Hand-over after the visit to the rental firm.

They let cleaning machines by the week to shops, schools and event halls, and want a compact robot that sweeps, vacuums, scrubs and dries hard floors in one pass while people walk about. Plan on 3,000 a year. Strangers fill, lift, ram and van these units, and they come back filthy. Counter staff must be able to take out by hand, without tools, everything that collects dirt or dirty water.

What they need:
- Body at most 600 mm long, 450 mm wide and 400 mm high. With everything that sticks out, it must pass a 600 mm gap.
- At most 25 kg empty, battery included.
- 400 m² an hour, for five hours on one charge. They reckon on a mean draw of 100 W from a 25.2 V supply.
- 7 litres of clean water on board, room for 5 litres of dirty water and half a litre of dry dirt. Topping up with a jug must be possible.
- Dust along skirting boards has to go too.
- Steps of 20 mm, and ramps of 1 in 12 with full water.
- Stairs open onto many halls: it must not go over an edge at working speed.
- It must notice anything it touches ahead, low or high, and anybody must be able to stop all drives with one push.
- IP33 to IEC 60529.
- It charges overnight on the docks they already own. Each dock has two sprung contacts 70 mm apart and 90 mm above the floor. They reach 15 mm into the machine and deliver 4 A.

On our side there is the assembly hall with its test bay, the machine shop and the sheet-metal shop. Outside we have the usual firms for castings, forgings, plastics, rubber, springs, gears, wire forms, finishing and circuit boards, and the catalogue trade for motors, sensors and fasteners.

The designer's answer:

**What the week in rental asks**

With 7 litres the robot weighs 22 + 7 = 29 kg; to the brim, 31 kg and 6 % more load. I take three load cases:
- a 1 g stop against one wheel, or a shove anywhere on the skin: 29 × 9.81 = 285 N, say 290 N
- a ramp of 1 in 12: 24 N of slope pull
- a 20 mm step

Five hours at 100 W is 500 Wh. A pack of 25.2 V and 24 Ah holds 605 Wh, so a run uses 83 %. At 4 A it refills in about six hours.

**1. Drying without a second vacuum**

Scrubbing discs with a suction squeegee are the usual answer. A 270 mm lip with a 2 mm gap at 15 m/s passes 8 l/s. At 5 kPa that is 40 W of air, or about 100 W at the motor, which doubles the whole budget. I use a 50 mm microfibre roller, 270 mm long. A steel scraper strips it into a trough, and a small pump lifts the water away. At 400 m²/h the roller needs 0.41 m/s; the wheels give 0.8 m/s, which leaves half for turns and overlap.

**2. Water that changes tanks must not tip the robot**

Tanks side by side would shift up to 5 kg across the robot during a run. Instead the clean tank is a U round the waste tank, both centred across the robot, with the battery low between the wheels. The clean tank holds about 8.8 litres to the brim. The waste tank holds about 5.6 litres below its standpipe's mouth.

**3. Wheels that keep their grip**

Two driven wheels and a front caster turn the robot on the spot. Rigid wheels would hang when the belly grounds on a sill. Each wheel therefore sits on an arm that droops 10°, or 20 mm at the tyre. A spring pushes it down with about 48 N, and a rubber buffer takes the shocks.

- A 35 W motor gives 0.07 N·m. Two spur stages, 80/17 × 92/17 = 25.5, make 1.5 N·m after losses, and 5.5 N·m at peak.
- The ramp needs 24 N × 0.065 m / 2 = 0.8 N·m per wheel. The rest is for brush and roller drag.
- At peak the second stage carries 5.5 / 0.046 = 120 N. Over 6.8 mm of shared face that is about 58 MPa at the idler's tooth root, for short peaks in PA6-GF30.
- The 12 mm axle overhangs its bearing by 23 mm: 290 N gives about 39 MPa.

**4. Dust from the wall to the box**

Two side brushes reach 508 mm across and throw dirt to a 174 mm paddle roller. Its head trails from two pins, rests on the floor by its own weight, and can rise 14 mm or drop 3 mm. A head fixed to the chassis would lose the floor in dips and jam on sills. A 50 W blower draws the dust up a throat into a box with a pleated filter. The box's inlet ends 13 mm under the lid, which is as wide as its mouth. The lid's finger holds stand beside it, so a second hand steadies the full box.

**5. A wet end that leaves the robot**

Cleaning the wet roller in place would mean turning over a 22 kg machine. The whole wet module therefore pulls out rearward after two latches are pressed. Two 18 mm pins carry it, so that the hose couplings and the 16-pole plug need not. An eccentric lifts the roller 20 mm. With springs at 39 N and about 10 N of weight, 50 N × 11.5 mm is under 0.6 N·m, against the worm motor's 1 N·m.

**6. A nose that feels low and high knocks**

Both front shells sit on one carrier, which slides 5 mm on four guides. The guides' short bearing lands let it tilt 2° without binding. A proximity switch beside each guide sees the movement; the four springs give about 6 N at rest and 15 N pushed in. The charging contacts stand on the mast behind a slot, so docking does not press the bumper.

**7. Seeing, stopping and staying dry**

A lidar on top maps, and a depth camera looks 17° down. Two corner sensors and six cliff sensors cover the near floor. The controller goes no faster than 0.25 m/s unless the camera sees clear floor: with 0.05 s of delay and 1 m/s² of braking, the robot then stops in 13 + 31 = 44 mm. Backwards the camera is blind, and harder braking than 0.6 m/s² would lift the caster. There it always keeps to 0.2 m/s and stops in 10 + 33 = 43 mm; the rear cliff sensors look 58 mm behind the tyres' contact. The stop button's two contacts each release one of two relays in series, so one welded relay cannot keep the drives live. The boards stand in a dry bay ahead of a steel bulkhead. Their looms pass it through grommets, with slack at the wheel arms; the water tubes are 4 and 6 mm.

**Making, at 3,000 a year**

This volume pays for moulds, but not for progressive dies.
- Skins: PC-ABS, moulded with 2.8 mm walls and painted.
- Chassis, gear cases, wheels, sweep housing and guard: moulded PA6-GF30.
- Wet hood and cradle: PBT-GF30, which swells far less in water than PA6.
- Tanks: PC and PP, with tops welded on. Tray and dust box: ABS.
- Frame plate, bulkhead and brackets: galvanised steel, laser-cut and bent. The wet frame is stainless, the mast aluminium.
- Axles, pins and rods: turned stainless. Pinions: hobbed and case-hardened.
- Seals, boots and tyres: pressed rubber. Skirts and pads: die-cut.
- Bought: motors, pumps, blower, battery, sensors, caster, hinges, couplings and fasteners.

**Assembly and service**

1. Build the wheel modules and hang them under the frame plate.
2. Build the sweep module, board wall, front with bumper, and wet module on the bench.
3. Fit caster, brush motors, sensors and blower to the chassis, then the sweep module from below.
4. Lower the running gear and board wall on, plug the leads, and slide the front in.
5. Add exhaust duct, side shells, tray, battery and cover, then dock the wet module.
6. Add brushes, dust box, tanks, lid and deck.

In use, the lid opens to 90° and the tanks lift out by their handles, then the dust box. Thumb screws free both rollers and the side brushes.

**Check against the brief**

- Size: met. 523 × 402 × 351 mm of 600 × 450 × 400, and 508 mm over the brushes in a 600 mm gap.
- Mass: met by estimate, 22 kg of 25.
- 400 m²/h: met on paper, 0.8 × 0.27 × 3600 = 780 m²/h; real routes to be tested.
- Five hours at 100 W and 25.2 V: met by calculation for a new pack, 500 of 605 Wh; below 83 % of its capacity it must be replaced. With the fan at full speed it will run shorter.
- Water: met. Clean 8.8 l for 7, waste 5.6 l for 5. A flap in the lid opens over the filler.
- Scrubbing and drying: not shown, to be tested.
- Dirt: not shown, and still to be tested. The box holds about 0.6 l, and 86 cm² × 59 mm = 0.51 l of it lies below its inlet's rim, 1 % over the need and only if the dirt lies level. A rim 40 mm above the floor would keep only a third of a litre.
- Skirting boards: the side brushes reach 53 mm past the body; pick-up to be tested. The wet roller leaves 66 mm unscrubbed beside a wall.
- 20 mm step: missed. The caster's fork hangs 14 mm above the floor and meets a square edge before the wheel does. The wheel's 23 mm radius would also need a push of 7.6 times its load: 228 N for only 30 N, against 169 N of peak thrust. A 10 mm edge needs 1.5 times.
- Ramp: drive torque met, 0.8 of 1.5 N·m a wheel, if the drag, to be measured, stays under 22 N. There is no holding brake, so after a stop the robot creeps. With full water it may rear onto its tail roller; to be tested, with ballast in the nose if it does, since the slope alone tips it like a start at 0.8 m/s².
- Stairs: to be tested. The front cliff sensors look only 55 mm ahead of the caster's contact. That is enough at 0.25 m/s; from 0.8 m/s the robot needs 360 mm, so the camera must slow it first.
- Touch: missed below 41 mm and above about 322 mm, where the chassis' nose or the turret can hit something unfelt. Between them the forces are to be tested.
- Stop: met by layout, since either relay cuts the rail of all drives but the lidar's, which only turns its sensor under a guard.
- IP33: missed. The 2.8 mm slit under the bumper admits the 2.5 mm probe, as do the gap of about 8 mm between bumper and deck, the charging slot and the corner sensors' openings. The right shell's grille has 2.3 mm holes, since 2.6 mm would admit it too. Spray to be tested.
- Cleaning by hand: met for tanks, dust box, rollers and side brushes; missed for the sweep head's throat and the tray's sump, which need a driver. A flat thumb screw holds each brush, where a pan head would need a screwdriver; whether it stays tight is to be tested. The dust box waits for the waste tank, and the sweep roller and side brushes are reached from below.
- Dock: contact positions met, 70 mm apart, 90 mm up and under 15 mm in; charging to be tested.
- Lifting, ramming, vans: not shown. The skin at 290 N is to be worked out and tested. The side grips belong to the clean tank, which lifts off.
- Water feed: met by layout, even dripping to be tested. The drip cover's gallery runs 2 mm past its inlet's centre; if it ended at the last grooves, it would stop 7 mm short and stay dry.

Next, and not yet in the model; all hold up its release:

1. Ramp: a spring-applied brake of 2 × 0.8 / 25.5 = 0.06 N·m on each wheel motor; it costs run time, and room has to be found for it, since the sweep motor's pulley turns under 3 mm from the right motor's end.
2. Touch: the bumper down to 21 mm, ahead of the chassis, with a thin hoop up to the turret's top.
3. Sweep roller and side brushes: a stand that holds the robot on edge and cannot topple. Thumb screws for the sweep head, and a loose liner for the sump.
4. Step: an 80 mm caster in a larger well, its fork above 20 mm, and so the side brushes' arms, now 9 mm up. The driven tyres need 255 N × 0.047 m = 12 N·m there against 11 at peak, and friction of 47 / 45 = 1.04, more than plain rubber is sure to give: gear them down by a fifth, to 0.64 m/s with a third still spare for turns, give them lugs that hook the edge, and test the climb and the idler's teeth.
5. IP33: inside the lowered bumper, a ledge over the chassis' rim that stops the probe at 3 N short of the slit and leaves the bumper its tilt, another under the deck's edge, and baffles behind the charging slot and the corner openings.
6. Lifting: grips on the frame, and a catch on the clean tank.

design.py (build123d, millimetres) builds the pieces and their assembly, and ends with product, the parts list, where each made piece names the folder of its shop programs. Its other words: bodies: what moves as one, the first standing still; joins: how the copies of a body hold; joints: a tree, each at 0 in the pose drawn; stops: copies that meet at the end of a range; couples: gears, screws, belts and cables; followers: pushed along until they touch; rolls: how it runs on the floor; springs: their two ends; cables: drawn only; order: each copy with the way it comes from, and how far; show: about six seconds of the product at work; along: threaded on before the wire is fixed; bends: pressed aside as the other moves; limbs: a latch, tab or flap that bends as part of its piece; carries: the load of its use; yearly: how many are made in a year; spec: the ratings, loads, sizes and flows of such a product; drives: what moves each axis. Part 1 of 6:

FILE: design.py
"""Compact sweeping and scrubbing robot. It faces -x, so that its right side is +y."""
import math

from build123d import *


FAR = 600
DRAFT, RIB_DRAFT, SHUT_OFF = 1, 0.6, 4         # the last for edges at which a mould's halves shut on each other
WALL = 2.8                                     # shells
COVE, SMALL_COVE = 1.7, 1.2                    # radii of the mouldings' inside corners, about half the wall
SIDES = (-1, 1)                                # left, right
CLEAR = {2: 2.4, 3: 3.4, 4: 4.5, 5: 5.5, 2.9: 3.2, 3.5: 3.9, 4.2: 4.6}
PILOT = {2.9: 2.4, 3.5: 2.9, 4.2: 3.5}         # thread-forming screws
CLINCH = {3: 4.2, 4: 5.4}                      # holes for self-clinching nuts
INSERT_D = 4                                   # hole for an M3 heat-set insert
CLEAN_TUBE, WASTE_TUBE = 4, 6                  # PU tubes, outside diameter
SPIGOT_WALL = 1.9                              # round a tube's socket


def pairs(*spots):
    """Each spot (x, y) and its image on the other side."""
    return [(x, side * y) for x, y in spots for side in SIDES]


def across(*spots):
    """Each spot (y, z) and its image on the other side."""
    return [(side * y, z) for y, z in spots for side in SIDES]


# Plan and top
HALF, NOSE_X, TAIL_X = 198.5, -321.5, 198.5
BOW_R, CORNER_R, TAIL_R = 850, 82, 172
CORNER_X, CORNER_Y = -231, HALF - CORNER_R
CROWN_Z, CROWN_X, CROWN_RX, CROWN_RY = 330.8, -160, 10500, 2300
SKIRT_Z = 41

# Bumper
GAP_X, STROKE = -214, 5
FLANK_L = 26                                   # the bumper's straight ends, where the mould's parting slants across their edges
BUMPER_ROWS = [(35, 1.6), (145, 0.3), (303, 2.8), (327, 12.3)]
BUMPER_TOP, BUMPER_TOP_R = 322.5, 3900
LIGHT_Z, LIGHT_RISE, LIGHT_T, LIGHT_Y, LIGHT_DEPTH, LIGHT_BEND = 144.5, 10, 4.4, (34, 52), 10, 8
STRIP_TOP, STRIP_OUT = 51, 2.5
BUMPER_FOOT, NOSE_RIM_X, NOSE_RIM_Z = 42.5, -208, 38.2      # behind the strip the shell ends higher, and the chassis' rim lower, so that the bumper can tilt
BEZEL_X, BEZEL_T, BEZEL_HALF, BEZEL_Z, BEZEL_R = -315, 1.5, 43, (187, 288), 8
MOUTH_HALF, MOUTH_Z, MOUTH_RIM = 25, (226, 283), 1.3
THROAT_HALF, THROAT_X, THROAT_Z, CAMERA_TILT = 13, -300, 241, 17
SLOT_HALF, SLOT_Z, SLOT_H = 51.5, 90, 23
EYE_Y, EYE_X, EYE_Z = 163.5, -242, (67, 111)
CARRIER_X, CARRIER_T = -292.5, 5
UPPER_BOSSES, LOWER_BOSSES = across((110, 178), (110, 280)), across((110, 62), (110, 126))
GUIDES = across((95, 94), (95, 240))
BUMP_SWITCHES, SWITCH_TAB = across((110, 74), (110, 244)), 3.3      # one beside each guide, since a low or high blow tilts the bumper
CONTACT_Y, CONTACT_W, CONTACT_H, CONTACT_T, CHARGER_X, CHARGER_EARS = 35, 18, 8, 0.8, -309, across((63, SLOT_Z))

# Deck and lid
SEAM_X, SEAM, DECK_LIP = -206.2, 2, 1          # the lid's edge swings 0.7 under the deck's lip
DECK_ROWS = [(311, 19.3), (317, 19.6), (333, 30.5)]
LID_ROWS = [(303, 3.5), (309, 3.7), (316, 9.5), (317.5, 19.6), (333, 30.5)]
LID_ROOM = [(300, 6.1), (308, 6.4), (313.4, 10.9), (314.9, 21.2), (333, 33.9)]
TURRET_X, TURRET_W, TURRET_R, PLINTH_Z, CAP_Z, HEIGHT, POST = -250, 61, 18, 333.5, 344, 351, 21
POSTS = pairs((TURRET_X - POST, POST), (TURRET_X + POST, POST))
STOP, STOP_R, STOP_WELL_R, STOP_DEPTH, STOP_RING_T = (-249, 64), 31, 20.5, 12, 1.5
PANEL, PANEL_SIZE, PANEL_T = (-246, -83), (60, 67), 1.5
KEYS, KEY_SIZE, KEY_HEIGHT = [(19, -15), (19, 15)], (12, 21), 5.1
KEY_BOARD_Z, KEY_BOARD_SIZE, KEY_BOARD_X, KEY_BOARD_HOLES, KEY_PLUG = 317, (24, 58), -233, pairs((-6, 24)), (-3, 0)
HATCH, HATCH_SIZE = (-243.5, 153), (34, 42)    # middle of the hinge; width, length
FLAP, FLAP_SIZE, FLAP_T, FLAP_OPEN = (117, 0), (58, 51), 2.4, 111
FILLER_X, FILLER_D, FILLER_Z = 143, 38, 319
FILLER_SEAT, FILLER_CAP_D = 313.5, 28
DECK_SCREW, DECK_FOOT, DECK_RESTS = (HATCH[0], 118), (-234, -117), [(-262, -62), (-258, -112)]      # a screw under the hatch, a ball stud, and two ribs that stand on the mast
STUD_Z, STUD_HOLE = 311, 9
ROCKER, WELL_DRAIN, WELL_DRAIN_Z, WELL_OUTFALL = (HATCH[0] - 2, 137), (-233.6, 140), 300, (-226, 166)      # a tube drains the switch's well through the belly
LIDAR_D, LIDAR_NECK, LIDAR_SHOULDER, LIDAR_GASKET_T = 50, 40, 328, 4      # the deck squeezes the gasket to 3
HINGE_X, HINGE_Z, HINGE_Y, LID_OPEN = -198, 322, 85, 90
HINGE_T, HINGE_PITCH, LEAF_PITCH, LEAF_Z, LEAF_SCREW_X = 4, 16, 20, 313, (-184, -146)
LID_RIB_OFF, LID_RIB_Z = 3.3, 318              # a rib on each side of the lid's bosses carries a push against the hinges' stops
HINGE_SCREWS, LID_SCREWS = pairs(*((-212, HINGE_Y + side * HINGE_PITCH) for side in SIDES)), pairs(*((x, HINGE_Y + side * LEAF_PITCH) for x in LEAF_SCREW_X for side in SIDES))

# Side and rear shells
SIDE_X, COLUMN_X, COLUMN_TOP, SIDE_RETURN = (-207, 72), -186, 301.2, 10
SIDE_ROWS, COLUMN_ROWS = [(35, 0), (173, 0.4), (182, 7)], [(35, 0), (173, 0.4), (305, 3.4)]
VENT_X, VENT_Z, VENT_COLUMNS, VENT_PITCH, VENT_SLOT = -188, (77, 151), 9, (4.4, 11), (2.4, 8.6)
VENT_BORDER, VENT_DIMPLE = 4, 0.9              # the slots at the edge of the field are blind
GRILLE, GRILLE_COUNT, GRILLE_PITCH = (-151, 79), (9, 13), 4.4
TAB_T, UPPER_TABS, LOWER_TAB, LOWER_TAB_Z = 2.5, [(-100, 179), (10, 179)], (-113, 184), 50
REAR_X, REAR_ROWS = 73, [(24, 5), (40, 0), (125, 0), (146, 3), (162.3, 9)]
BUTTON_X, BUTTON_Z = 99, (139, 157)
REAR_BOSSES = across((182.5, 62), (182.5, 122))

# Chassis and frame
BELLY_Z, FLOOR_Z, RIM_Z, CHASSIS_END = 27, 30, 40.5, 58
CHASSIS_ROWS, CHASSIS_ROOM = [(BELLY_Z, 24), (37.5, 3.6), (RIM_Z, 3.4)], [(FLOOR_Z, 25), (41, 5.6)]
FRAME_Z, FRAME_T, FRAME_HALF = 140, 3, 186
FRAME_TOP = FRAME_Z + FRAME_T
TOWERS = pairs((-181, 166), (45, 80))
FLOOR_RIB_X = (-192, -110)                     # the ribs end ahead of where the mudguards' screws swing to
BATTERY_X, BATTERY_HALF, BATTERY_H = (-76, 28), 96, 108
COVER_SCREWS = pairs((-66, 107), (18, 107))
BATTERY_PLUG, BLADES = (-68, -22), (-7, 0, 7)  # minus, thermistor, plus
BATTERY_PLUG_SCREWS = [(BATTERY_PLUG[0], BATTERY_PLUG[1] + side * 14) for side in SIDES]
BATTERY_KEY, BATTERY_PIN = (50, 4, 62), (4, 18)      # the well's key: its y, depth and top; the plug's guide pins: diameter and length
MAST_X, MAST_T, MAST_HALF, MAST_TOP, CAMERA_FOLD = -270.5, 3, 125, 308, 212
MAST_SCREWS = pairs((-252, 66), (-252, 102))
LIDAR_SCREWS = [(TURRET_X, -17), (TURRET_X, 17), (TURRET_X + 17, 0)]
MAST_PORTS, MAST_TOP_PORTS, MAST_PORT_D = [(0, SLOT_Z)], [(-236, -34), (-236, PANEL[1])], 14
MAST_WINDOW, DRIP_STRIP = (26, 80, 214, 270), (-223, 3)      # a hand reaches the plugs through the windows; the strip turns back what drips through the lid's seam
CAMERA_AT, CAMERA_LENSES, CAMERA_SCREWS = 58, (-10, 0, 10), (44, 62)      # along the mast's tongue; the lenses are centred on the window
BULKHEAD_X, BULKHEAD_T = -198, 2
BULKHEAD_TOP = MAST_TOP - MAST_T
BULKHEAD_SCREWS = pairs((-210, 60), (-210, 130))
SHIELD_X, SHIELD_Z = (-217, -228), (44, 118, 294)      # the bulkhead's side flanges close the gap behind the bumper
COMPUTER_SCREWS, SPEAKER, SPEAKER_SCREWS = across((68, 122), (68, 200)), (145, 200), [(145, 174), (145, 226)]
LEVEL, TANK_SWITCH, LEVEL_PORT = (-20, 268), (50, 295), (20, 285)      # the waste tank's level sensor, the switch that sees its magnet, and the hole for their leads
LINK_U = -42
BOARD_T, STANDOFF = 1.6, 12
CONTROL_AT, CONTROL_SIZE, POWER_AT, POWER_SIZE = (0, 235), (150, 70), (0, 130), (170, 120)
POWER_PLUGS = {"battery": (77, -4), "thermistor": (60, -22), "charger": (78, -36), "main switch": (58, 53), "stop": (14, 54), "computer": (-78, 40), "link": (LINK_U, 53), "dock": (-76, -4),
               "left wheel": (60, -53), "right wheel": (-60, -53), "fan": (36, -54), "sweep": (-36, -54), "left brush": (16, -54), "right brush": (-16, -54)}
MAIN_FUSE = (77, 17)                           # its holder has a peg
CONTROL_PLUGS = {"link": (LINK_U, -28), "light": (30, -29), "keys": (40, 29), "computer": (10, 29), "speaker": (-40, 29), "level": (-3, 29), "tank": (23, 29),
                 **{f"{hand} {name}": (way * u, v) for hand, way in (("left", 1), ("right", -1))
                    for name, u, v in (("low bumper", 69, -15), ("corner", 69, -1), ("high bumper", 69, 13), ("nose cliff", 53, -13), ("side cliff", 53, 0), ("rear cliff", 53, 13))}}
NOSE_CLIFF = (-286, 60)
CLIFFS = pairs(NOSE_CLIFF, (-146, 158), (44, 99))      # ahead of the caster, ahead and outside of each tyre, and behind the axle
NOSE_POCKET, NOSE_POCKET_DEPTH, NOSE_DOTS = (-311, -298, 21), 0.8, [(-305, 0), *pairs((-301, 80))]      # in the sloping nose: from x to x, and width; pairs of dots
EYE_R, EYE_ANGLES, EYE_TOP = 68, (20, 33, 72, 100), 114
CASTER_X, CASTER_D, CASTER_TRAIL, CASTER_WELL, CASTER_ROOF = -243, 46, 12, 78, 62
BRUSH, BRUSH_R, BRUSH_SEAT, BRUSH_TURN = (-256, 152), 102, 46, {-1: 192, 1: 180}

# Wheel drive: 80/17 x 92/17 = 25.5
AXLE_X, WHEEL_R, WHEEL_Y, RIM_R, TYRE_RIBS = -14, 65, (118, 148), 58, 48
ARM_R, ARM_RISE, ARM_Y, PIVOT_U, PIVOT_D, DROOP = 55, 15, (150, 175, 178, 183.5), 125, 8, 10
FIRST, SECOND = (0.8, 17, 80), (1, 17, 92)     # module, teeth of pinion and wheel
IDLER_BUSH, PINION_BORE, PINION_HUB, SET_SCREW_Y = (5, 8), 5, (10, 167), 164
IDLER_BORE = IDLER_BUSH[1] - 0.04
IDLER_U = SECOND[0] * (SECOND[1] + SECOND[2]) / 2
MOTOR_U = IDLER_U + FIRST[0] * (FIRST[1] + FIRST[2]) / 2
FIRST_Y, SECOND_Y, BEARING_Y, AXLE_Y, AXLE_PINS = (154.5, 160.5), (161.5, 169.5), (152, 171.5), (125, 179.5), (144, 165.5)
AXLE_BEARING = (12, 28, 8)                     # 6001: bore, outside, width
ARM_SCREWS, MUDGUARD_SCREWS = [*pairs((-41, 37.5), (36.2, 36.2)), (-110, 0)], pairs((-73, 32))
MUDGUARD_R, MUDGUARD_T, MUDGUARD_Y, MUDGUARD_REACH, MUDGUARD_LUG = 72, 1.8, 114.4, (33, 58), 2.5      # reach: of its rim and of its side wall, behind the axle
SCRAPER_R, SCRAPER_ANGLES = 67.5, (65, 207)    # a lip at each end of the rim turns stones back
WHEEL_MOTOR_SCREWS = pairs((-MOTOR_U, 13))
PIVOT = (AXLE_X - PIVOT_U * math.cos(math.radians(ARM_RISE)), WHEEL_R + PIVOT_U * math.sin(math.radians(ARM_RISE)))
ARM_MID, EAR_GAP, EAR_T = (ARM_Y[0] + ARM_Y[2]) / 2, 0.5, 3
EAR_SCREWS = pairs(*((PIVOT[0] + dx, ARM_MID + dy) for dx in (-6, 6) for dy in (-6, 6)))
BUFFER_D, BUFFER_H, BUFFER_X, DROOP_X, BUFFER_Y = 15, FRAME_Z - WHEEL_R - ARM_R, -36, -120.9, 164

# Sweeping
SWEEP_X, SWEEP_R, SWEEP_HALF, SWEEP_ROOF, SLEEVE_L, SLEEVE_GAP = -140, 23, 88.5, 52, 54, 6
SWEEP_BEARING_Y, SHOE_Y, BELT_Y, PULLEY_TEETH, BELT_PITCH, PULLEY_HUB = 90, 118.5, (103, 109), (12, 48), 2, (20, 115)
SPINDLE_BEARING, SPINDLE_BORE, SPINDLE_SPACER = (12, 21, 5), 6.2, 1.5      # two 6801: bore, outside, width
DOG_Y, DOG_PIN, DOG_SLOT, DOG_TILT = 94.8, (2, 8), (2.2, 8.8), 7.5        # the roller's cross pin, and the keyways that it slides into; the roller tilts in them
CAP_Y, CAP_SCREWS = 91.3, [(SWEEP_X + side * 27, 95.2) for side in SIDES]
SWEEP_MOTOR_ANGLE, BELT_SPAN, BELT_TAKE_UP, SWEEP_BRACKET_Y = 47, 56.85, 1.5, 95
SWEEP_MOTOR = (SWEEP_X + BELT_SPAN * math.cos(math.radians(SWEEP_MOTOR_ANGLE)), SWEEP_R + BELT_SPAN * math.sin(math.radians(SWEEP_MOTOR_ANGLE)))
GUARD_FRONT, GUARD_REAR, GUARD_EAR, SWEEP_SCREWS = (-188, 76), (-92.5, 45), 5, pairs((-204, 38))
GUARD_SCREWS = pairs(GUARD_FRONT, GUARD_REAR)
HEAD_PIVOT, HEAD_PIN_D, HEAD_LIFT, HEAD_DROP = (-185, 42), 5, 17, 4      # the head trails from its pivot: the roller rises 14 and drops 3
HANGER_X, HANGER_HALF, HANGER_T, LUG_T = -192, 56, 2, 4
THROAT_TOP, LEFT_SHOE_TOP = 62, 14
SWEEP_BRACKET_SCREWS, WIRE_X, WIRE_D = [(-98, 73), (-98, 84)], (-172.5, -117.5), 1.6
THROAT, DUST_X, DUST_Y, DUST_Z, FILTER_Y = (-157, -139, 47), (-184, -130), (-138, 125), (86, 160), (-101, -89)
DUST_MID, DUST_LUG_Z, DUST_KEY = sum(DUST_X) / 2, 152, 14      # one corner is cut, so that box and lid go in one way only
FAN, FAN_Z, FAN_INLET, FAN_OUTLET = (-164, -121), (36, 62, 83), 24, (-4, 18, -44)      # the outlet: from x to x, and its mouth's y
DUCT_T, DUCT_X, DUCT_TOP, DUCT_Y, DUCT_STEP = 1.8, (VENT_X, -152), 150.5, (-158, -178.5, -186.8, -196), (120, 136)      # y of its cuff, of its back below and above the step, and of its rim

# Tanks and tray
TRAY_Z, TANK_Z, TANK_TOP, TANK_WALL, TANK_FRONT = 159.5, 162.5, 299.5, 3.4, -184.5
TANK_ROWS = [(TANK_Z, 10.9), (TANK_TOP, 7.2)]
WELL_X, WELL_HALF = 15, 141
GRIP, GRIP_Y, GRIP_BEVEL, BAFFLE_X, TANK_SEAM = [(-63, 155), (-58, 180), (-47, 202, 4), (27, 202, 4), (37, 180), (42, 155)], 168, 2.5, -84, (0.8, 0.4)
BAFFLE_TOP, FOOT_COVE = 284, 1
CLEAN_GATE, WASTE_GATE, GUARD_POST_D = (25, 0), (-85, 0), 7      # the clean tank fills through a post that guards its valve
TANK_FEET, FOOT_D, FOOT_H = pairs((-130, 165), (115, 110)), 14, 13      # set down, the clean tank stands on them with its valve 2.5 clear
TANK_LEGS = [*((x, y, FOOT_D) for x, y in TANK_FEET), (*CLEAN_GATE, GUARD_POST_D)]
VALVE_THREAD, VALVE_SEAT, VALVE_BOSS = (14, 1), (25, 2), (30, 7)        # seat and boss: diameter and height
PAN, PAN_DEPTH, PAN_DRAIN = (-123, 8, 98), 5, (-87.5, -66)              # the sump under the waste tank: from x to x, and half its width
MAGNET, MAGNET_D, MAGNET_H, MAGNET_LIP = (-175.5, TANK_SWITCH[0]), 6, 3, 1      # moulded in under a lip, and magnetised afterwards
TRAY_SCREWS = pairs((-166, 153), (-105, 110), (40, 128))
OUTLET, RISER, WASTE_CAP, WASTE_CAP_D = (43, 0), (-100, -50), (-85, -68), 90
WASTE_LID_Z, CLEAN_LID_Z = TANK_TOP + 2.6, TANK_TOP + 3
HANDLE, HANDLE_WALL, HANDLE_SCREWS = (140, 20, 11), 2.4, [(-60, 0), (60, 0)]
HANDLE_POCKET, HANDLE_DEPTH, HANDLE_X = (-50, 50, -14, 46), 24, (46, -85)       # over the centres of the full clean and waste tanks
DRAIN, SOCKET_DEPTH = (OUTLET[0], OUTLET[1] + 3.6), 12
O_RING, STEM_D, VALVE_RING_Z, RISER_RING_Z = (10, 1.5), 12, -6, 10               # bore and cord; squeezed 20 % in a socket of 12.4

# Wet module
WET_X, WET_T, WET_TOP, WET_TAB_X = CHASSIS_END, 3, 146, 135
WET_BACK = WET_X + WET_T
ROLLER_X, ROLLER_R, ROLLER_HALF, ROLLER_TUBE, HOLDER_D, HOLDER_Y = 108, 25, 135, (40, 1.5), 33, (-150, -38)
HOOD_X, HOOD_HALF, HOOD_TOP, HOOD_WALL, HOOD_END = (64, 137.5), 139, 56, 2.5, 148
SCRAPER_SCREWS, CRADLE_SCREWS = pairs((80, 143.8)), pairs((81, 160))
RODS, ROD_D, TOWER_TOP, TOWER_BORE = pairs((149, 104)), 8, 100, 11      # each rod runs in two bushes, 76 over both
HOLDER_PIN_Y, HOLDER_PIN_D, HOLDER_LUG = -145, 4, (17, 22.5)
LIFT, FLOAT, CAM_Z, CAM_D, CAM_X = 20, 3, 104, 36, (119, 129)      # let down, the cam stands FLOAT clear, and springs and weight press the roller on the floor with 28 N
CAM_OFFSET, LIFT_STOP = (LIFT + FLOAT) / 2, LIFT + 1.5             # the cam passes its top before the hood meets the frame
CAM_SHAFT, WET_TAB_Z = (8, 6), 86                                  # diameter, and across its two flats
YOKE_SCREWS, YOKE_X, YOKE_FOOT, YOKE_FLAG_Y = pairs((96, 9)), 110, HOOD_TOP + 12, 29
DRIP_X, DRIP_HALF, DRIP_W, DRIP_Z, DRIP_INLET, SUCTION = 120, 125, 12, (HOOD_TOP - HOOD_WALL, HOOD_TOP + 3.5), 112, (74, -126)
DRIP_PITCH, DRIP_COUNT, DRIP_ROW, DRIP_D, DRIP_SQUEEZE = 22, 12, 3.5, 1.5, 0.3
GALLERY, METER = (3, 3.5), (0.6, 0.4, 18)      # width and depth; a metering groove's width, depth and length
DRIP_SPIGOT_Z = (DRIP_Z[1] + HOOD_WALL, DRIP_Z[1] + HOOD_WALL + 10)
LIFT_SCREWS, LIMITS = [(y, CAM_Z + z) for y in (9, -24) for z in (-9, 9)], [(37, 103.5), (37, 124.5)]
PUMP_Z, PUMP_Y = 92, 86
PUMP_SCREWS = across((PUMP_Y - 33, PUMP_Z), (PUMP_Y + 33, PUMP_Z))
DOCK_Z, CLEAN_DOCK, WASTE_DOCK, POWER_DOCK = 122, 58, -108, 108
DOCK_PINS, DOCK_PIN_D, DOCK_SPIGOT, DOCK_PADS = across((140, 120)), 18, 6, (-60, 60)      # the pins carry the module, and its foot leans on the pads
DOCK_EAR, DOCK_EAR_T = 12.2, 3.3
DOCK_SCREWS = [(POWER_DOCK, DOCK_Z + side * DOCK_EAR) for side in SIDES]
COUPLINGS, COUPLING_THREAD = [(CLEAN_DOCK, DOCK_Z), (WASTE_DOCK, DOCK_Z)], (14, 1)
LATCH_Y, LATCH_W, LATCH_SCREW_Z, LATCH_HOOK_X, LATCH_BITE, LATCH_ROOT = 166, 12, 106, 42, 1.3, 136
CASTOR_LEG_Y, SUPPORT, SUPPORT_D = 168.5, (42, 15.5), 22           # under the pins' tips, so that these stay within their lead-in when the module stands on the floor
TAIL_ROLLER, TAIL_ROLLER_D, TAIL_ROLLER_W, TAIL_AXLE = (174, 31), 28, 20, (6, 4)      # it meets the floor at 5 degrees, before the shell does


# ---------------------------------------------------------------- features
# A feature is drawn across an axis: (u, v) is (x, y) across z, (y, z) across x and (x, z) across y; w runs along the axis.
def point(axis, u, v, w):
    return Vector(*{"z": (u, v, w), "x": (w, u, v), "y": (u, w, v)}[axis])


def tan(degrees):
    return math.tan(math.radians(degrees))


def polar(r, degrees, u=0.0, v=0.0):
    return u + r * math.cos(math.radians(degrees)), v + r * math.sin(math.radians(degrees))


def rect(u0, u1, v0, v1, r=0):
    (u0, u1), (v0, v1) = sorted((u0, u1)), sorted((v0, v1))
    return [(u0, v0, r), (u1, v0, r), (u1, v1, r), (u0, v1, r)]


def both(half):
    """The corners of an outline that is symmetric in v, from those on one side."""
    return [*half, *((c[0], -c[1], *c[2:]) for c in reversed(half))]


def outline(corners, w=0.0, axis="z", inset=0.0):
    """A closed sketch through corners (u, v) or (u, v, radius), drawn in by inset."""
    spots = [Vector(*c[:2]) for c in corners]
    hand = math.copysign(1, sum(a.cross(b).Z for a, b in zip(spots, spots[1:] + spots[:1])))
    ends = []
    for k, spot in enumerate(spots):
        come, go = (spot - spots[k - 1]).normalized(), (spots[(k + 1) % len(spots)] - spot).normalized()
        spot += Vector(-come.Y - go.Y, come.X + go.X) * (hand * inset / (1 + come.dot(go)))
        r = corners[k][2] if len(corners[k]) > 2 else 0
        if r:
            r, half = max(r - inset * math.copysign(1, hand * come.cross(go).Z), 0.2), math.acos(come.dot(go)) / 2
            ends.append((spot - come * r * math.tan(half), spot + (go - come).normalized() * r * (1 / math.cos(half) - 1), spot + go * r * math.tan(half)))
        else:
            ends.append((spot,))
    ends, edges = [[point(axis, p.X, p.Y, w) for p in end] for end in ends], []
    for end, following in zip(ends, ends[1:] + ends[:1]):
        if len(end) == 3:
            edges.append(Edge.make_three_point_arc(*end))
        if (end[-1] - following[0]).length > 1e-6:
            edges.append(Edge.make_line(end[-1], following[0]))
    return Wire(edges)


def prism(corners, w0, w1, draft=0.0, axis="z", inset=0.0):
    """An outline extruded from w0 to w1; it narrows toward w1 by the draft."""
    if draft:
        return Solid.make_loft([outline(corners, w0, axis, inset), outline(corners, w1, axis, inset + abs(w1 - w0) * tan(draft))], ruled=True)
    return Solid.extrude(Face(outline(corners, w0, axis, inset)), point(axis, 0, 0, w1 - w0))


def block(u0, u1, v0, v1, w0, w1, r=0, draft=0.0, axis="z"):
    return prism(rect(u0, u1, v0, v1, r), w0, w1, draft, axis)


def peg(u, v, w0, w1, d, draft=0.0, axis="z"):
    """A round boss, pin or hole of diameter d at w0."""
    seat, high = Plane(point(axis, u, v, w0), z_dir=point(axis, 0, 0, w1 - w0)), abs(w1 - w0)
    return Solid.make_cone(d / 2, d / 2 - high * tan(draft), high, seat) if draft else Solid.make_cylinder(d / 2, high, seat)


def turned(profile, u=0.0, v=0.0, axis="z"):
    """A profile of (radius, w) revolved about the axis through (u, v)."""
    return Solid.revolve(Face(Wire.make_polygon([point(axis, u + r, v, w) for r, w in profile])), 360, Axis(point(axis, u, v, 0), point(axis, 0, 0, 1)))


def boss(u, v, tip, root, d, axis="z"):
    """A drafted boss of diameter d at its tip."""
    return peg(u, v, tip, root, d, -RIB_DRAFT, axis)


def rib(u0, u1, v0, v1, tip, root, axis="z"):
    """A drafted rib that has these sizes at its tip."""
    return block(u0, u1, v0, v1, tip, root, draft=-RIB_DRAFT, axis=axis)


def spigot(u, v, tip, root, tube):
    """The boss round a tube's socket."""
    return boss(u, v, tip, root, tube + 2 * SPIGOT_WALL)


def tube_socket(u, v, floor, mouth, tube):
    return boss(u, v, floor, mouth, tube + 0.05)


def holes(spots, w0, w1, d, axis="z"):
    return [peg(u, v, w0, w1, d, axis=axis) for u, v in spots]


def cored(spots, mouth, floor, d, axis="z"):
    """Moulded pilot holes: a tenth over d at the mouth, and drafted."""
    return [peg(u, v, mouth, floor, d + 0.1, RIB_DRAFT, axis) for u, v in spots]


def band(path, thickness):
    """The corners of a strip that has one face on the path (u, v, inside radius) and its thickness to the left."""
    spots, near, far = [Vector(*c[:2]) for c in path], [], []
    for k, spot in enumerate(spots):
        come, go = (spots[max(k, 1)] - spots[max(k, 1) - 1]).normalized(), (spots[min(k + 1, len(spots) - 1)] - spots[min(k + 1, len(spots) - 1) - 1]).normalized()
        other = spot + Vector(-come.Y - go.Y, come.X + go.X) * (thickness / (1 + come.dot(go)))
        r, left = path[k][2] if len(path[k]) > 2 else 0, come.cross(go).Z > 0
        near.append((spot.X, spot.Y, r and r + thickness * left))
        far.append((other.X, other.Y, r and r + thickness * (not left)))
    return near + far[::-1]


def belt_line(wheels, w, axis="y", inset=0.0):
    """The closed line drawn taut round wheels (u, radius) that stand in a row on v = 0, u rising."""
    wheels = [(u, r - inset) for u, r in wheels]
    angles = [180, *(math.degrees(math.acos((a[1] - b[1]) / (b[0] - a[0]))) for a, b in zip(wheels, wheels[1:])), 0]
    on = lambda k, angle: point(axis, *polar(wheels[k][1], angle, wheels[k][0]), w)
    last, edges = len(wheels) - 1, []
    for side in SIDES:
        for k in range(last):
            edges.append(Edge.make_line(on(k, side * angles[k + 1]), on(k + 1, side * angles[k + 1])))
            if k:
                edges.append(Edge.make_three_point_arc(*(on(k, side * a) for a in (angles[k], (angles[k] + angles[k + 1]) / 2, angles[k + 1]))))
    edges += [Edge.make_three_point_arc(on(0, angles[1]), on(0, 180), on(0, -angles[1])), Edge.make_three_point_arc(on(last, angles[last]), on(last, 0), on(last, -angles[last]))]
    return Wire(edges)


def spur(module, teeth, y0, y1, backlash):
    """Involute teeth of 20 degrees about the y axis, with a tooth on +x."""
    pitch = module * teeth / 2
    base, root, tip = pitch * math.cos(math.radians(20)), pitch - 1.25 * module, pitch + module
    roll = lambda r: math.tan(math.acos(base / r)) - math.acos(base / r)
    half = lambda r: math.degrees((math.pi * module / 2 - backlash) / (2 * pitch) + roll(pitch) - roll(max(r, base)))
    at = lambda r, angle: point("y", *polar(r, angle), y0)
    low, step, edges = max(base, root), 360 / teeth, []
    for k in range(teeth):
        for side in SIDES:
            edges.append(Edge.make_three_point_arc(*(at(r, k * step + side * half(r)) for r in (low, pitch, tip))))
            if low > root:
                edges.append(Edge.make_line(at(root, k * step + side * half(low)), at(low, k * step + side * half(low))))
        edges += [Edge.make_line(at(tip, k * step - half(tip)), at(tip, k * step + half(tip))), Edge.make_line(at(root, k * step + half(low)), at(root, (k + 1) * step - half(low)))]
    return Solid.extrude(Face(Wire(edges)), (0, y1 - y0, 0))


def places(spots, w, axis="z", way=1):
    """A place at each spot, with its z along the axis."""
    return [Plane(point(axis, u, v, w), x_dir=point(axis, 1, 0, 0), z_dir=point(axis, 0, 0, way)).location for u, v in spots]


def along(axis, u, v, w, way=1):
    return places([(u, v)], w, axis, way)[0]


def grow(*features):
    add(list(features))


def cut(*features):
    add(list(features), mode=Mode.SUBTRACT)


def keep(feature):
    add(feature, mode=Mode.INTERSECT)


def corners_of(shape, hollow, where):
    """The shape's hollow or proud edges, of those whose middle meets the condition."""
    normals, found = {}, []
    for face in shape.faces():
        for edge in face.edges():
            if where(edge @ 0.5):
                normal = face.normal_at(edge @ 0.5)
                if edge in normals and normals[edge].cross(normal).dot(edge % 0.5) * (1 if hollow else -1) > 0.3:
                    found.append(edge)
                normals[edge] = normal
    return found


def cove(part, r, where=lambda p: True):
    """Rounds these inside corners of the piece that is being built."""
    fillet(corners_of(part.part, True, where), r)


def about(spots, reach, z=None):
    """The condition that a point lies near one of these spots of the plan, and at this height if one is given."""
    return lambda p: any(math.dist((p.X, p.Y), spot[:2]) < reach for spot in spots) and (z is None or abs(p.Z - z) < 0.1)


def blunted(shape, r, where=lambda p: True):
    """The shape with these of its outside edges rounded; cut from a piece, it leaves round inside corners."""
    return shape.fillet(r, corners_of(shape, False, where))


def beyond(axis, w, way):
    """All that lies on one side of a plane."""
    return block(-FAR, FAR, -FAR, FAR, w, way * FAR, axis=axis)


# ---------------------------------------------------------------- the skin
def plan(z, inset=0.0, part="all"):
    """The plan at a height: bowed front, round corners, larger ones at the tail. The "nose" flares for draft, the "tail" is cut square ahead."""
    half, flare = HALF - inset, DRAFT * (part == "nose")
    if part == "tail":
        return outline(both([(CORNER_X - 20, HALF), (TAIL_X, HALF, TAIL_R)]), z, inset=inset)
    corner, centre_y = CORNER_R - inset, CORNER_Y - (GAP_X - CORNER_X) * tan(flare)
    meet = math.degrees(math.asin(centre_y / (BOW_R - CORNER_R)))
    centre_x = NOSE_X + BOW_R - (BOW_R - CORNER_R) * math.cos(math.radians(meet))
    a, b, side = (polar(corner, 180 - angle, centre_x, centre_y) for angle in (meet, 45, 90 - flare))
    bend = TAIL_X - TAIL_R
    edges = [Edge.make_three_point_arc((*side, z), (*b, z), (*a, z)), Edge.make_line((*side, z), (bend, side[1] + (bend - side[0]) * tan(flare), z))]
    if not flare:
        edges.append(Edge.make_three_point_arc((bend, half, z), (*polar(TAIL_R - inset, 45, bend, HALF - TAIL_R), z), (TAIL_X - inset, HALF - TAIL_R, z)))
    end = edges[-1] @ 1
    bow = Edge.make_three_point_arc((*a, z), (NOSE_X + inset, 0, z), (a[0], -a[1], z))
    return Wire([bow, *(edge.mirror(Plane.XZ) for edge in edges), Edge.make_line((end.X, -end.Y, z), end), *reversed(edges)])


def hull(rows, wall=0.0, part="all"):
    """The body through rows of (height, inset), or the room inside a wall."""
    return Solid.make_loft([plan(z, inset + wall, part) for z, inset in rows], ruled=True)


def crown_z(x, y):
    return CROWN_Z - y * y / (2 * CROWN_RY) - (x - CROWN_X) ** 2 / (2 * CROWN_RX)


def crown(drop=0.0):
    """All below the domed top of deck and lid."""
    def poles(middle, reach, radius, degree=8):
        return [(middle + reach * k / degree, -reach ** 2 / (2 * radius) * (k * k - degree) / (degree * (degree - 1))) for k in range(-degree, degree + 1, 2)]
    net = [[(x, y, CROWN_Z - drop + dx + dy) for y, dy in poles(0, HALF + 40, CROWN_RY)] for x, dx in poles(CROWN_X, 360, CROWN_RX)]
    return Solid.extrude(Face.make_bezier_surface(net), (0, 0, -120))


def on_crown(x, y):
    """The place that lies flat on the top at (x, y)."""
    return Plane((x, y, crown_z(x, y)), x_dir=(1, 0, -(x - CROWN_X) / CROWN_RX), z_dir=((x - CROWN_X) / CROWN_RX, y / CROWN_RY, 1)).location


# ---------------------------------------------------------------- bumper
def light_line(shift):
    """The stepped seam of the light strip, as (y, z, radius) from left to right."""
    side = [(LIGHT_Y[0], LIGHT_Z + LIGHT_RISE + shift, LIGHT_BEND), (LIGHT_Y[1], LIGHT_Z + shift, LIGHT_BEND), (HALF + 20, LIGHT_Z + shift, 0)]
    return [*((-y, z, r) for y, z, r in reversed(side)), *side]


def seen_from_ahead(corners):
    return prism(corners, GAP_X, NOSE_X - 20, axis="x")


def bumper_body(wall=0.0):
    return hull(BUMPER_ROWS, wall, "nose")


def funnel(out=0.0):
    """The flared recess ahead of the depth camera, grown by out."""
    spread, sill = (MOUTH_HALF - THROAT_HALF) / (THROAT_X - BEZEL_X), (THROAT_Z - MOUTH_Z[0]) / (THROAT_X - BEZEL_X)
    lead = 10
    side = [(BEZEL_X - lead, MOUTH_Z[0] - lead * sill), (THROAT_X, THROAT_Z), (THROAT_X - (MOUTH_Z[1] - THROAT_Z) * tan(CAMERA_TILT), MOUTH_Z[1]), (BEZEL_X - lead, MOUTH_Z[1] + 0.5)]
    top = both([(BEZEL_X - lead, MOUTH_HALF + lead * spread), (THROAT_X + 5, THROAT_HALF - 5 * spread)])
    return prism(side, -50, 50, axis="y", inset=-out).intersect(prism(top, 200, 300, inset=-out)).solids()[0]


def bezel_pocket(out=0.0):
    """The pocket for the camera's bezel, with its chamfered edge, grown by out."""
    corners = rect(-BEZEL_HALF, BEZEL_HALF, *BEZEL_Z, BEZEL_R)
    return Solid.make_loft([outline(corners, x, "x", -0.2 - out - flare) for x, flare in ((BEZEL_X + BEZEL_T + out, 0), (BEZEL_X, 0.1), (NOSE_X - 3, 5.5))], ruled=True)


def bezel_back():
    """The wall behind the bezel's pocket"""
    return prism(rect(-BEZEL_HALF, BEZEL_HALF, *BEZEL_Z, BEZEL_R), BEZEL_X + BEZEL_T + WALL, NOSE_X - 3, -15, "x", -0.2 - WALL)


def bumper_bosses(spots):
    grow(*(boss(y, z, CARRIER_X, NOSE_X, 7.4, "x").intersect(bumper_body(WALL / 2)).solids()[0] for y, z in spots))
    cut(*cored(spots, CARRIER_X, CARRIER_X - 15, PILOT[3.5], "x"))


def make_upper_bumper():
    drop = (HALF + 20) ** 2 / (2 * BUMPER_TOP_R)
    with BuildPart() as part:
        grow(bumper_body())
        with BuildPart(mode=Mode.SUBTRACT):
            grow(bumper_body(WALL))
            cut(bezel_back(), funnel(2.2))
        cove(part, SMALL_COVE, lambda p: abs(p.Y) < BEZEL_HALF + 10 and BEZEL_Z[0] - 10 < p.Z < BEZEL_Z[1] + 10 and p.X < BEZEL_X + BEZEL_T + WALL + 0.1)
        keep(seen_from_ahead([*light_line(LIGHT_T / 2), (HALF + 20, BUMPER_TOP - drop), (0, BUMPER_TOP + drop, BUMPER_TOP_R - 20), (-HALF - 20, BUMPER_TOP - drop)]))
        cut(bezel_pocket())
        grow(prism(rect(-MOUTH_HALF, MOUTH_HALF, *MOUTH_Z, 1), BEZEL_X + BEZEL_T, BEZEL_X, axis="x", inset=-MOUTH_RIM))
        cut(funnel())
        cut(block(-8.5, 8.5, THROAT_Z + 3.5, MOUTH_Z[1] - 3, BEZEL_X, THROAT_X + 5, 2, axis="x"))
        bumper_bosses(UPPER_BOSSES)
        cove(part, SMALL_COVE, lambda p: abs(p.Y) > BEZEL_HALF + 10 and p.X < CARRIER_X - 16 and p.Z < BUMPER_ROWS[2][0] - 1)
    return part.part


def eye(side):
    """The opening round a corner sensor."""
    ahead = block(side * EYE_Y, side * (HALF + 20), *EYE_Z, EYE_X, NOSE_X, 4, -RIB_DRAFT, "x")
    return ahead.intersect(block(NOSE_X - 20, EYE_X, EYE_Z[0] - 0.2, EYE_Z[1] + 0.2, -FAR, FAR, 4, axis="y")).solids()[0]


def make_lower_bumper():
    with BuildPart() as part:
        grow(bumper_body())
        cut(bumper_body(WALL))
        keep(seen_from_ahead([*light_line(-LIGHT_T / 2), (HALF + 20, BUMPER_FOOT), (-HALF - 20, BUMPER_FOOT)]))
        cut(block(-SLOT_HALF, SLOT_HALF, SLOT_Z - SLOT_H / 2, SLOT_Z + SLOT_H / 2, CHARGER_X, NOSE_X - 1, 5, axis="x"), eye(-1), eye(1))
        cut(block(-FAR, FAR, 0, BUMPER_FOOT, GAP_X - FLANK_L, NOSE_X, draft=-RIB_DRAFT, axis="x"))
        bumper_bosses(LOWER_BOSSES)
    return part.part


def light_ring(outer, inner):
    """A drafted ring between two insets, as high as the light strip's step."""
    low, high = LIGHT_Z - LIGHT_T, LIGHT_Z + LIGHT_RISE + LIGHT_T
    return hull([(low, outer), (high, outer + 0.3)], part="nose").cut(hull([(low, inner), (high, inner - 0.3)], part="nose"))


def make_light_guide():
    under = LIGHT_Z + LIGHT_RISE - LIGHT_T / 2
    with BuildPart() as part:
        grow(light_ring(0.6, LIGHT_DEPTH))
        keep(seen_from_ahead([*light_line(LIGHT_T / 2), *light_line(-LIGHT_T / 2)[::-1]]))
        keep(block(-FAR, GAP_X - 0.1, -FAR, FAR, LIGHT_Z - LIGHT_T, LIGHT_Z + 2 * LIGHT_RISE, draft=DRAFT))
        # A relief over the lower bumper's gate mark
        cut(block(NOSE_X + 1.3, NOSE_X + 4.5, -5.5, 5.5, under, under + 0.8))
    return part.part


def make_bumper_strip():
    with BuildPart() as part:
        grow(hull([(SKIRT_Z, 0.8 - STRIP_OUT), (SKIRT_Z + 0.8, -STRIP_OUT), (STRIP_TOP - 1.2, -STRIP_OUT), (STRIP_TOP, 1.2 - STRIP_OUT)], part="nose"))
        cut(bumper_body(), beyond("x", GAP_X - 2, 1))
    return part.part


def make_bezel():
    rim = MOUTH_RIM + 0.2
    with BuildPart() as part:
        with BuildSketch():
            with Locations((0, sum(BEZEL_Z) / 2)):
                RectangleRounded(2 * BEZEL_HALF, BEZEL_Z[1] - BEZEL_Z[0], BEZEL_R)
            with Locations((0, sum(MOUTH_Z) / 2)):
                RectangleRounded(2 * (MOUTH_HALF + rim), MOUTH_Z[1] - MOUTH_Z[0] + 2 * rim, 1 + rim, mode=Mode.SUBTRACT)
        extrude(amount=BEZEL_T)
    return part.part


def make_camera_window():
    with BuildPart() as part:
        with BuildSketch():
            RectangleRounded(21, 41, 3)
        extrude(amount=1)
    return part.part


def make_carrier():
    """Ties the two bumper shells together and rides on the guide pins"""
    with BuildPart() as part:
        grow(prism([(-120, 52, 6), (-80, 52, 6), (-80, 150, 8), (80, 150, 8), (80, 52, 6), (120, 52, 6),
                    (120, 290, 6), (80, 290, 6), (80, 202, 8), (-80, 202, 8), (-80, 290, 6), (-120, 290, 6)], CARRIER_X, CARRIER_X + CARRIER_T, axis="x"))
        cut(*holes(UPPER_BOSSES + LOWER_BOSSES, CARRIER_X, MAST_X, 4.5, "x"), *holes(GUIDES, CARRIER_X, MAST_X, 5, "x"))
    return part.part


BUSH_NOSE = MAST_X - CARRIER_X - CARRIER_T - STROKE
BUSH_LAND = 3                                  # the pin bears on this length only, so that a high or low blow tilts the bumper through its stroke, 2 degrees, without binding
BUSH_PROFILE = [(3.5, -MAST_T), (4.2, -MAST_T), (4.5, 0.3 - MAST_T), (4.5, 0), (7, 0), (7, 1.5), (4.5, 1.5), (4.5, BUSH_NOSE - 0.5), (4, BUSH_NOSE), (3.2, BUSH_NOSE),
                (3.2, BUSH_NOSE - BUSH_LAND), (3.5, BUSH_NOSE - BUSH_LAND - 0.2)]


def make_guide_bush():
    """Its nose ends the bumper's stroke"""
    with BuildPart() as part:
        with BuildSketch(Plane.XZ):
            Polygon(*BUSH_PROFILE, align=None)
        revolve(axis=Axis.Z)
    return part.part


def make_charging_block():
    face, low, high, half = CHARGER_X, SLOT_Z - 15, SLOT_Z + 15, SLOT_HALF + 3
    with BuildPart() as part:
        grow(block(-half, half, low, high, MAST_X, face, 5, DRAFT, "x"), block(-70, 70, SLOT_Z - 7, SLOT_Z + 7, MAST_X, MAST_X - 2.5, 5, axis="x"))
        grow(*(block(y - 13, y + 13, SLOT_Z - 6.5, SLOT_Z + 6.5, face, face - 1, 4, axis="x") for y in (-CONTACT_Y, CONTACT_Y)))
        cut(blunted(block(2.5 - half, half - 2.5, low + 2.5, high - 2.5, MAST_X, face + 2, 2.5, DRAFT, "x"), SMALL_COVE, lambda p: p.X < face + 3), *holes(CHARGER_EARS, MAST_X, face, CLEAR[4], "x"))
        legs = [y + end * (CONTACT_W - CONTACT_T) / 2 for y in (-CONTACT_Y, CONTACT_Y) for end in SIDES]
        cut(*(block(y - 0.55, y + 0.55, SLOT_Z - CONTACT_H / 2 - 0.1, SLOT_Z + CONTACT_H / 2 + 0.1, face - 2, face + 3, axis="x") for y in legs))
        grow(*(block(y - 6.5, y + 6.5, SLOT_Z - 4, SLOT_Z + 4, face - 1, face - 2, axis="x") for y in (-CONTACT_Y, CONTACT_Y)))
    return part.part

def make_contact():
    """Its legs take the charging leads."""
    half = CONTACT_W / 2
    with BuildPart() as part:
        grow(prism(band([(half, -9), (half, CONTACT_T, 2 * CONTACT_T), (-half, CONTACT_T, 2 * CONTACT_T), (-half, -9)], CONTACT_T), -CONTACT_H / 2, CONTACT_H / 2, axis="y"))
    return part.part


def eye_wall(side=1):
    """The line of the chassis wall that carries a corner sensor."""
    return [Vector(x, side * y) for x, y in (polar(EYE_R, 180 - angle, CORNER_X, CORNER_Y) for angle in EYE_ANGLES)]


def eye_place(side):
    """At the ridge of that wall, with x outward."""
    a, ridge, b = eye_wall(side)[1:]
    return Plane(ridge, x_dir=(ridge - a).normalized() + (ridge - b).normalized(), z_dir=(0, 0, 1)).location


def make_corner_window():
    half, leg, low, high = 90 - (EYE_ANGLES[3] - EYE_ANGLES[1]) / 4, 30, EYE_Z[0] + 6, EYE_TOP
    with BuildPart() as part:
        sections = []
        for z in (low, high):
            back = (z - FLOOR_Z) * tan(RIB_DRAFT) / math.sin(math.radians(half))
            ends = [polar(leg - (z - low) * tan(DRAFT), 180 + side * half, -back) for side in SIDES]
            sections.append(outline(band([ends[0], (-back, 0), ends[1]], 1.8), z))
        grow(Solid.make_loft(sections, ruled=True))
    return part.part


# ---------------------------------------------------------------- deck and lid
HATCH_PLACE = on_crown(HATCH[0], HATCH[1] - HATCH_SIZE[1] / 2) * Pos(0, HATCH_SIZE[1] / 2, -FLAP_T / 2)
FLAP_PLACE = on_crown(FLAP[0] + FLAP_SIZE[1] / 2, FLAP[1]) * Pos(-FLAP_SIZE[1] / 2, 0, -FLAP_T / 2) * Rot(0, 0, 90)
PANEL_PLACE = on_crown(*PANEL) * Pos(0, 0, -PANEL_T)
STOP_PLACE = on_crown(*STOP) * Pos(0, 0, -1.2)
PEG_D, PEG_L = 2.2, 3
KEY_BOARD_SCREWS = [(KEY_BOARD_X + x, PANEL[1] + y) for x, y in KEY_BOARD_HOLES]


def flap_outline(size, r):
    return [(-size[0] / 2, 0), (-size[0] / 2, -size[1], r), (size[0] / 2, -size[1], r), (size[0] / 2, 0)]


def flap_pad(size, depth):
    """The wall behind a flap's recess."""
    return block(-size[0] / 2 - 6, size[0] / 2 + 6, -size[1] - 8, 4.5, 0, -depth, 6, 8)


def flap_recess(size, r):
    """The recess, its finger notch, and the keyholes that the flap's pegs snap into."""
    reach = size[0] / 2 + PEG_L + 0.4
    corners = [(x, y or FLAP_T / 2, *rest) for x, y, *rest in flap_outline(size, r)]
    return [prism(corners, -FLAP_T / 2 - 0.05, 4, -5, inset=-0.3), block(-size[0] / 2 + 4, size[0] / 2 - 4, -size[1] - 5, -size[1] + 2, -FLAP_T / 2 - 0.05, 4, 2, -5),
            peg(0, 0, -reach, reach, PEG_D + 0.2, axis="x"), block(-reach, reach, -1, 1, 0, 4)]


def flap(size, r):
    grow(prism(flap_outline(size, r), -FLAP_T / 2, FLAP_T / 2), peg(0, 0, -size[0] / 2, size[0] / 2, FLAP_T, axis="x"))
    grow(peg(0, 0, -size[0] / 2 - PEG_L, size[0] / 2 + PEG_L, PEG_D, axis="x"))


def make_hatch():
    with BuildPart() as part:
        flap(HATCH_SIZE, 4)
    return part.part


def make_fill_flap():
    with BuildPart() as part:
        flap(FLAP_SIZE, 8)
        with Locations((0, -FLAP_SIZE[1] / 2)):
            Hole(1)
    return part.part


def deck_body(wall=0.0):
    return hull(DECK_ROWS, wall, "nose").intersect(crown(wall)).solids()[0]


def plinth(wall=0.0):
    corners = rect(TURRET_X - TURRET_W / 2, TURRET_X + TURRET_W / 2, -TURRET_W / 2, TURRET_W / 2, TURRET_R)
    rows = [(326, 0), (PLINTH_Z - wall, 0.5)] if wall else [(329, -3.5), (331.3, -0.5), (332.6, 0), (PLINTH_Z, 1)]
    return Solid.make_loft([outline(corners, z, inset=inset + wall) for z, inset in rows], ruled=True)


def deck_well(wall=0.0):
    """The well under the hatch, for the main switch and a screw."""
    well = block(HATCH[0] - 12 - wall, HATCH[0] + 12 + wall, 113.2 - wall, 149 + wall, MAST_TOP + 2.5 - wall, crown_z(HATCH[0], 150) + (-2 if wall else 4), 3 + wall, -DRAFT)
    return blunted(well, SMALL_COVE, lambda p: p.Z < MAST_TOP + 3)


def stop_well(wall=0.0):
    """The cup that guards the stop button."""
    cup = turned([(0, 2 - STOP_DEPTH - wall), (STOP_WELL_R - 3 + wall, 2 - STOP_DEPTH - wall), (STOP_WELL_R + wall, 0.1 - wall / 4), (0, 0.1 - wall / 4)])
    return STOP_PLACE * blunted(cup, SMALL_COVE + wall, lambda p: p.Z < 3 - STOP_DEPTH)


def make_deck():
    length, width = PANEL_SIZE
    with BuildPart() as part:
        grow(deck_body(), plinth())
        cut(blunted(deck_body(WALL), COVE, lambda p: p.Z > DECK_ROWS[0][0] + 1 and p.X < 0), blunted(plinth(2.5), SMALL_COVE, lambda p: p.Z > PLINTH_Z - 3))
        cut(beyond("x", SEAM_X - SEAM / 2, 1), crown(DECK_LIP).intersect(beyond("x", SEAM_X - 3.8, 1)).solids()[0])
        grow(PANEL_PLACE * block(-length / 2 - 2.5, length / 2 + 2.5, -width / 2 - 2.5, width / 2 + 2.5, 0, -2.4, 5, 8),
             HATCH_PLACE * flap_pad(HATCH_SIZE, 3.6), STOP_PLACE * peg(0, 0, -0.5, -2.4, 2 * STOP_R + 4, 8))
        grow(boss(*DECK_FOOT, STUD_Z, 326, 8.4), *(rib(x - 6, x + 6, y - 0.7, y + 0.7, MAST_TOP, crown_z(x, y) - 2) for x, y in DECK_RESTS), spigot(*WELL_DRAIN, WELL_DRAIN_Z, MAST_TOP + 1, WASTE_TUBE))
        grow(deck_well(2.5), stop_well(2), *(boss(x, y, 324.5, PLINTH_Z - 1, 6.6) for x, y in POSTS), *(boss(x, y, KEY_BOARD_Z + BOARD_T, 327, 6) for x, y in KEY_BOARD_SCREWS))
        cove(part, SMALL_COVE, about([STOP], STOP_WELL_R + 5))
        cove(part, SMALL_COVE, lambda p: about([(HATCH[0], ROCKER[1] - 6)], 16)(p) and p.Z > MAST_TOP + 3)
        cut(PANEL_PLACE * block(-length / 2, length / 2, -width / 2, width / 2, 0, 3, 3, -4), *(HATCH_PLACE * tool for tool in flap_recess(HATCH_SIZE, 4)),
            STOP_PLACE * peg(0, 0, 0, 3, 2 * STOP_R + 0.3, -4))
        cut(deck_well(), stop_well(), STOP_PLACE * peg(0, 0, -STOP_DEPTH, 0, 22.2, -2), peg(TURRET_X, 0, 320, 335, LIDAR_NECK + 1), block(PANEL[0] + 10, PANEL[0] + 28, PANEL[1] - 30, PANEL[1] + 30, 320, 335, 2).cut(*holes(KEY_BOARD_SCREWS, 320, 335, 6.6)))
        cut(*cored([DECK_FOOT], STUD_Z, 323, PILOT[4.2]), peg(*WELL_DRAIN, MAST_TOP, MAST_TOP + 2.5, 4), tube_socket(*WELL_DRAIN, MAST_TOP, WELL_DRAIN_Z, WASTE_TUBE))
        cut(peg(*DECK_SCREW, MAST_TOP, MAST_TOP + 3, CLEAR[4]), *holes(POSTS, 324, 335, 3.08), *holes(KEY_BOARD_SCREWS, KEY_BOARD_Z, 335, PILOT[2.9]),
            block(ROCKER[0] - 6.45, ROCKER[0] + 6.45, ROCKER[1] - 9.6, ROCKER[1] + 9.6, MAST_TOP, MAST_TOP + 3))
    return part.part


def make_lidar_gasket():
    """Closes the gap between the lidar's shoulder and the deck"""
    with BuildPart() as part:
        with BuildSketch():
            Circle(LIDAR_D / 2)
            Circle(LIDAR_NECK / 2 + 0.2, mode=Mode.SUBTRACT)
        extrude(amount=LIDAR_GASKET_T)
    return part.part


def make_turret_guard():
    corners, high = rect(-TURRET_W / 2, TURRET_W / 2, -TURRET_W / 2, TURRET_W / 2, TURRET_R), HEIGHT - CAP_Z
    spots = [(x - TURRET_X, y) for x, y in POSTS]
    with BuildPart() as part:
        grow(Solid.make_loft([outline(corners, z, inset=inset) for z, inset in ((0, 0.8), (1.2, 0), (high - 1.6, 0.1), (high, 1.5))], ruled=True))
        cut(prism(corners, 0, high - 3, DRAFT, inset=2.4), prism(corners, high - 0.8, high, inset=2.4))
        grow(*(boss(x, y, 0, high - 2, 6.6) for x, y in spots), *(rib(POST * 2 ** 0.5, 34.2, -3.2, 3.2, 0, high - 2).rotate(Axis.Z, angle) for angle in range(45, 360, 90)))
        cut(*cored(spots, 0, 4.5, 3.05))
    return part.part


def make_turret_cap():
    with BuildPart() as part:
        with BuildSketch():
            RectangleRounded(TURRET_W - 5.2, TURRET_W - 5.2, TURRET_R - 2.6)
        extrude(amount=0.8)
    return part.part


def make_stop_ring():
    with BuildPart() as part:
        with BuildSketch():
            Circle(STOP_R)
            Circle(STOP_WELL_R, mode=Mode.SUBTRACT)
        extrude(amount=STOP_RING_T)
    return part.part


def make_control_panel():
    with BuildPart() as part:
        with BuildSketch():
            RectangleRounded(PANEL_SIZE[0] - 0.4, PANEL_SIZE[1] - 0.4, 2.8)
            with Locations(*KEYS):
                RectangleRounded(KEY_SIZE[0] + 0.6, KEY_SIZE[1] + 0.6, 3.3, mode=Mode.SUBTRACT)
        extrude(amount=PANEL_T)
    return part.part


def make_keypad():
    """Each key stands on a thin web, over its switch."""
    with BuildPart() as part:
        with BuildSketch(Plane.XY.offset(-1)):
            with Locations((KEYS[0][0], 0)):
                RectangleRounded(15.4, 56, 3)
        extrude(amount=1)
        with BuildSketch():
            with Locations(*KEYS):
                RectangleRounded(*KEY_SIZE, 3)
        extrude(amount=PANEL_T + 0.8)
        grow(*(peg(x, y, -1, KEY_BOARD_Z + BOARD_T + KEY_HEIGHT + 0.2 + PANEL_T - crown_z(PANEL[0] + x, PANEL[1] + y), 4, 3) for x, y in KEYS))
    return part.part


def lid_body(share=0.0):
    """The lid's outside (0), the room in it (1), or a face between the two."""
    rows = [(a[0] + share * (b[0] - a[0]), a[1] + share * (b[1] - a[1])) for a, b in zip(LID_ROWS, LID_ROOM)]
    return hull(rows, part="tail").intersect(crown(share * WALL)).solids()[0]
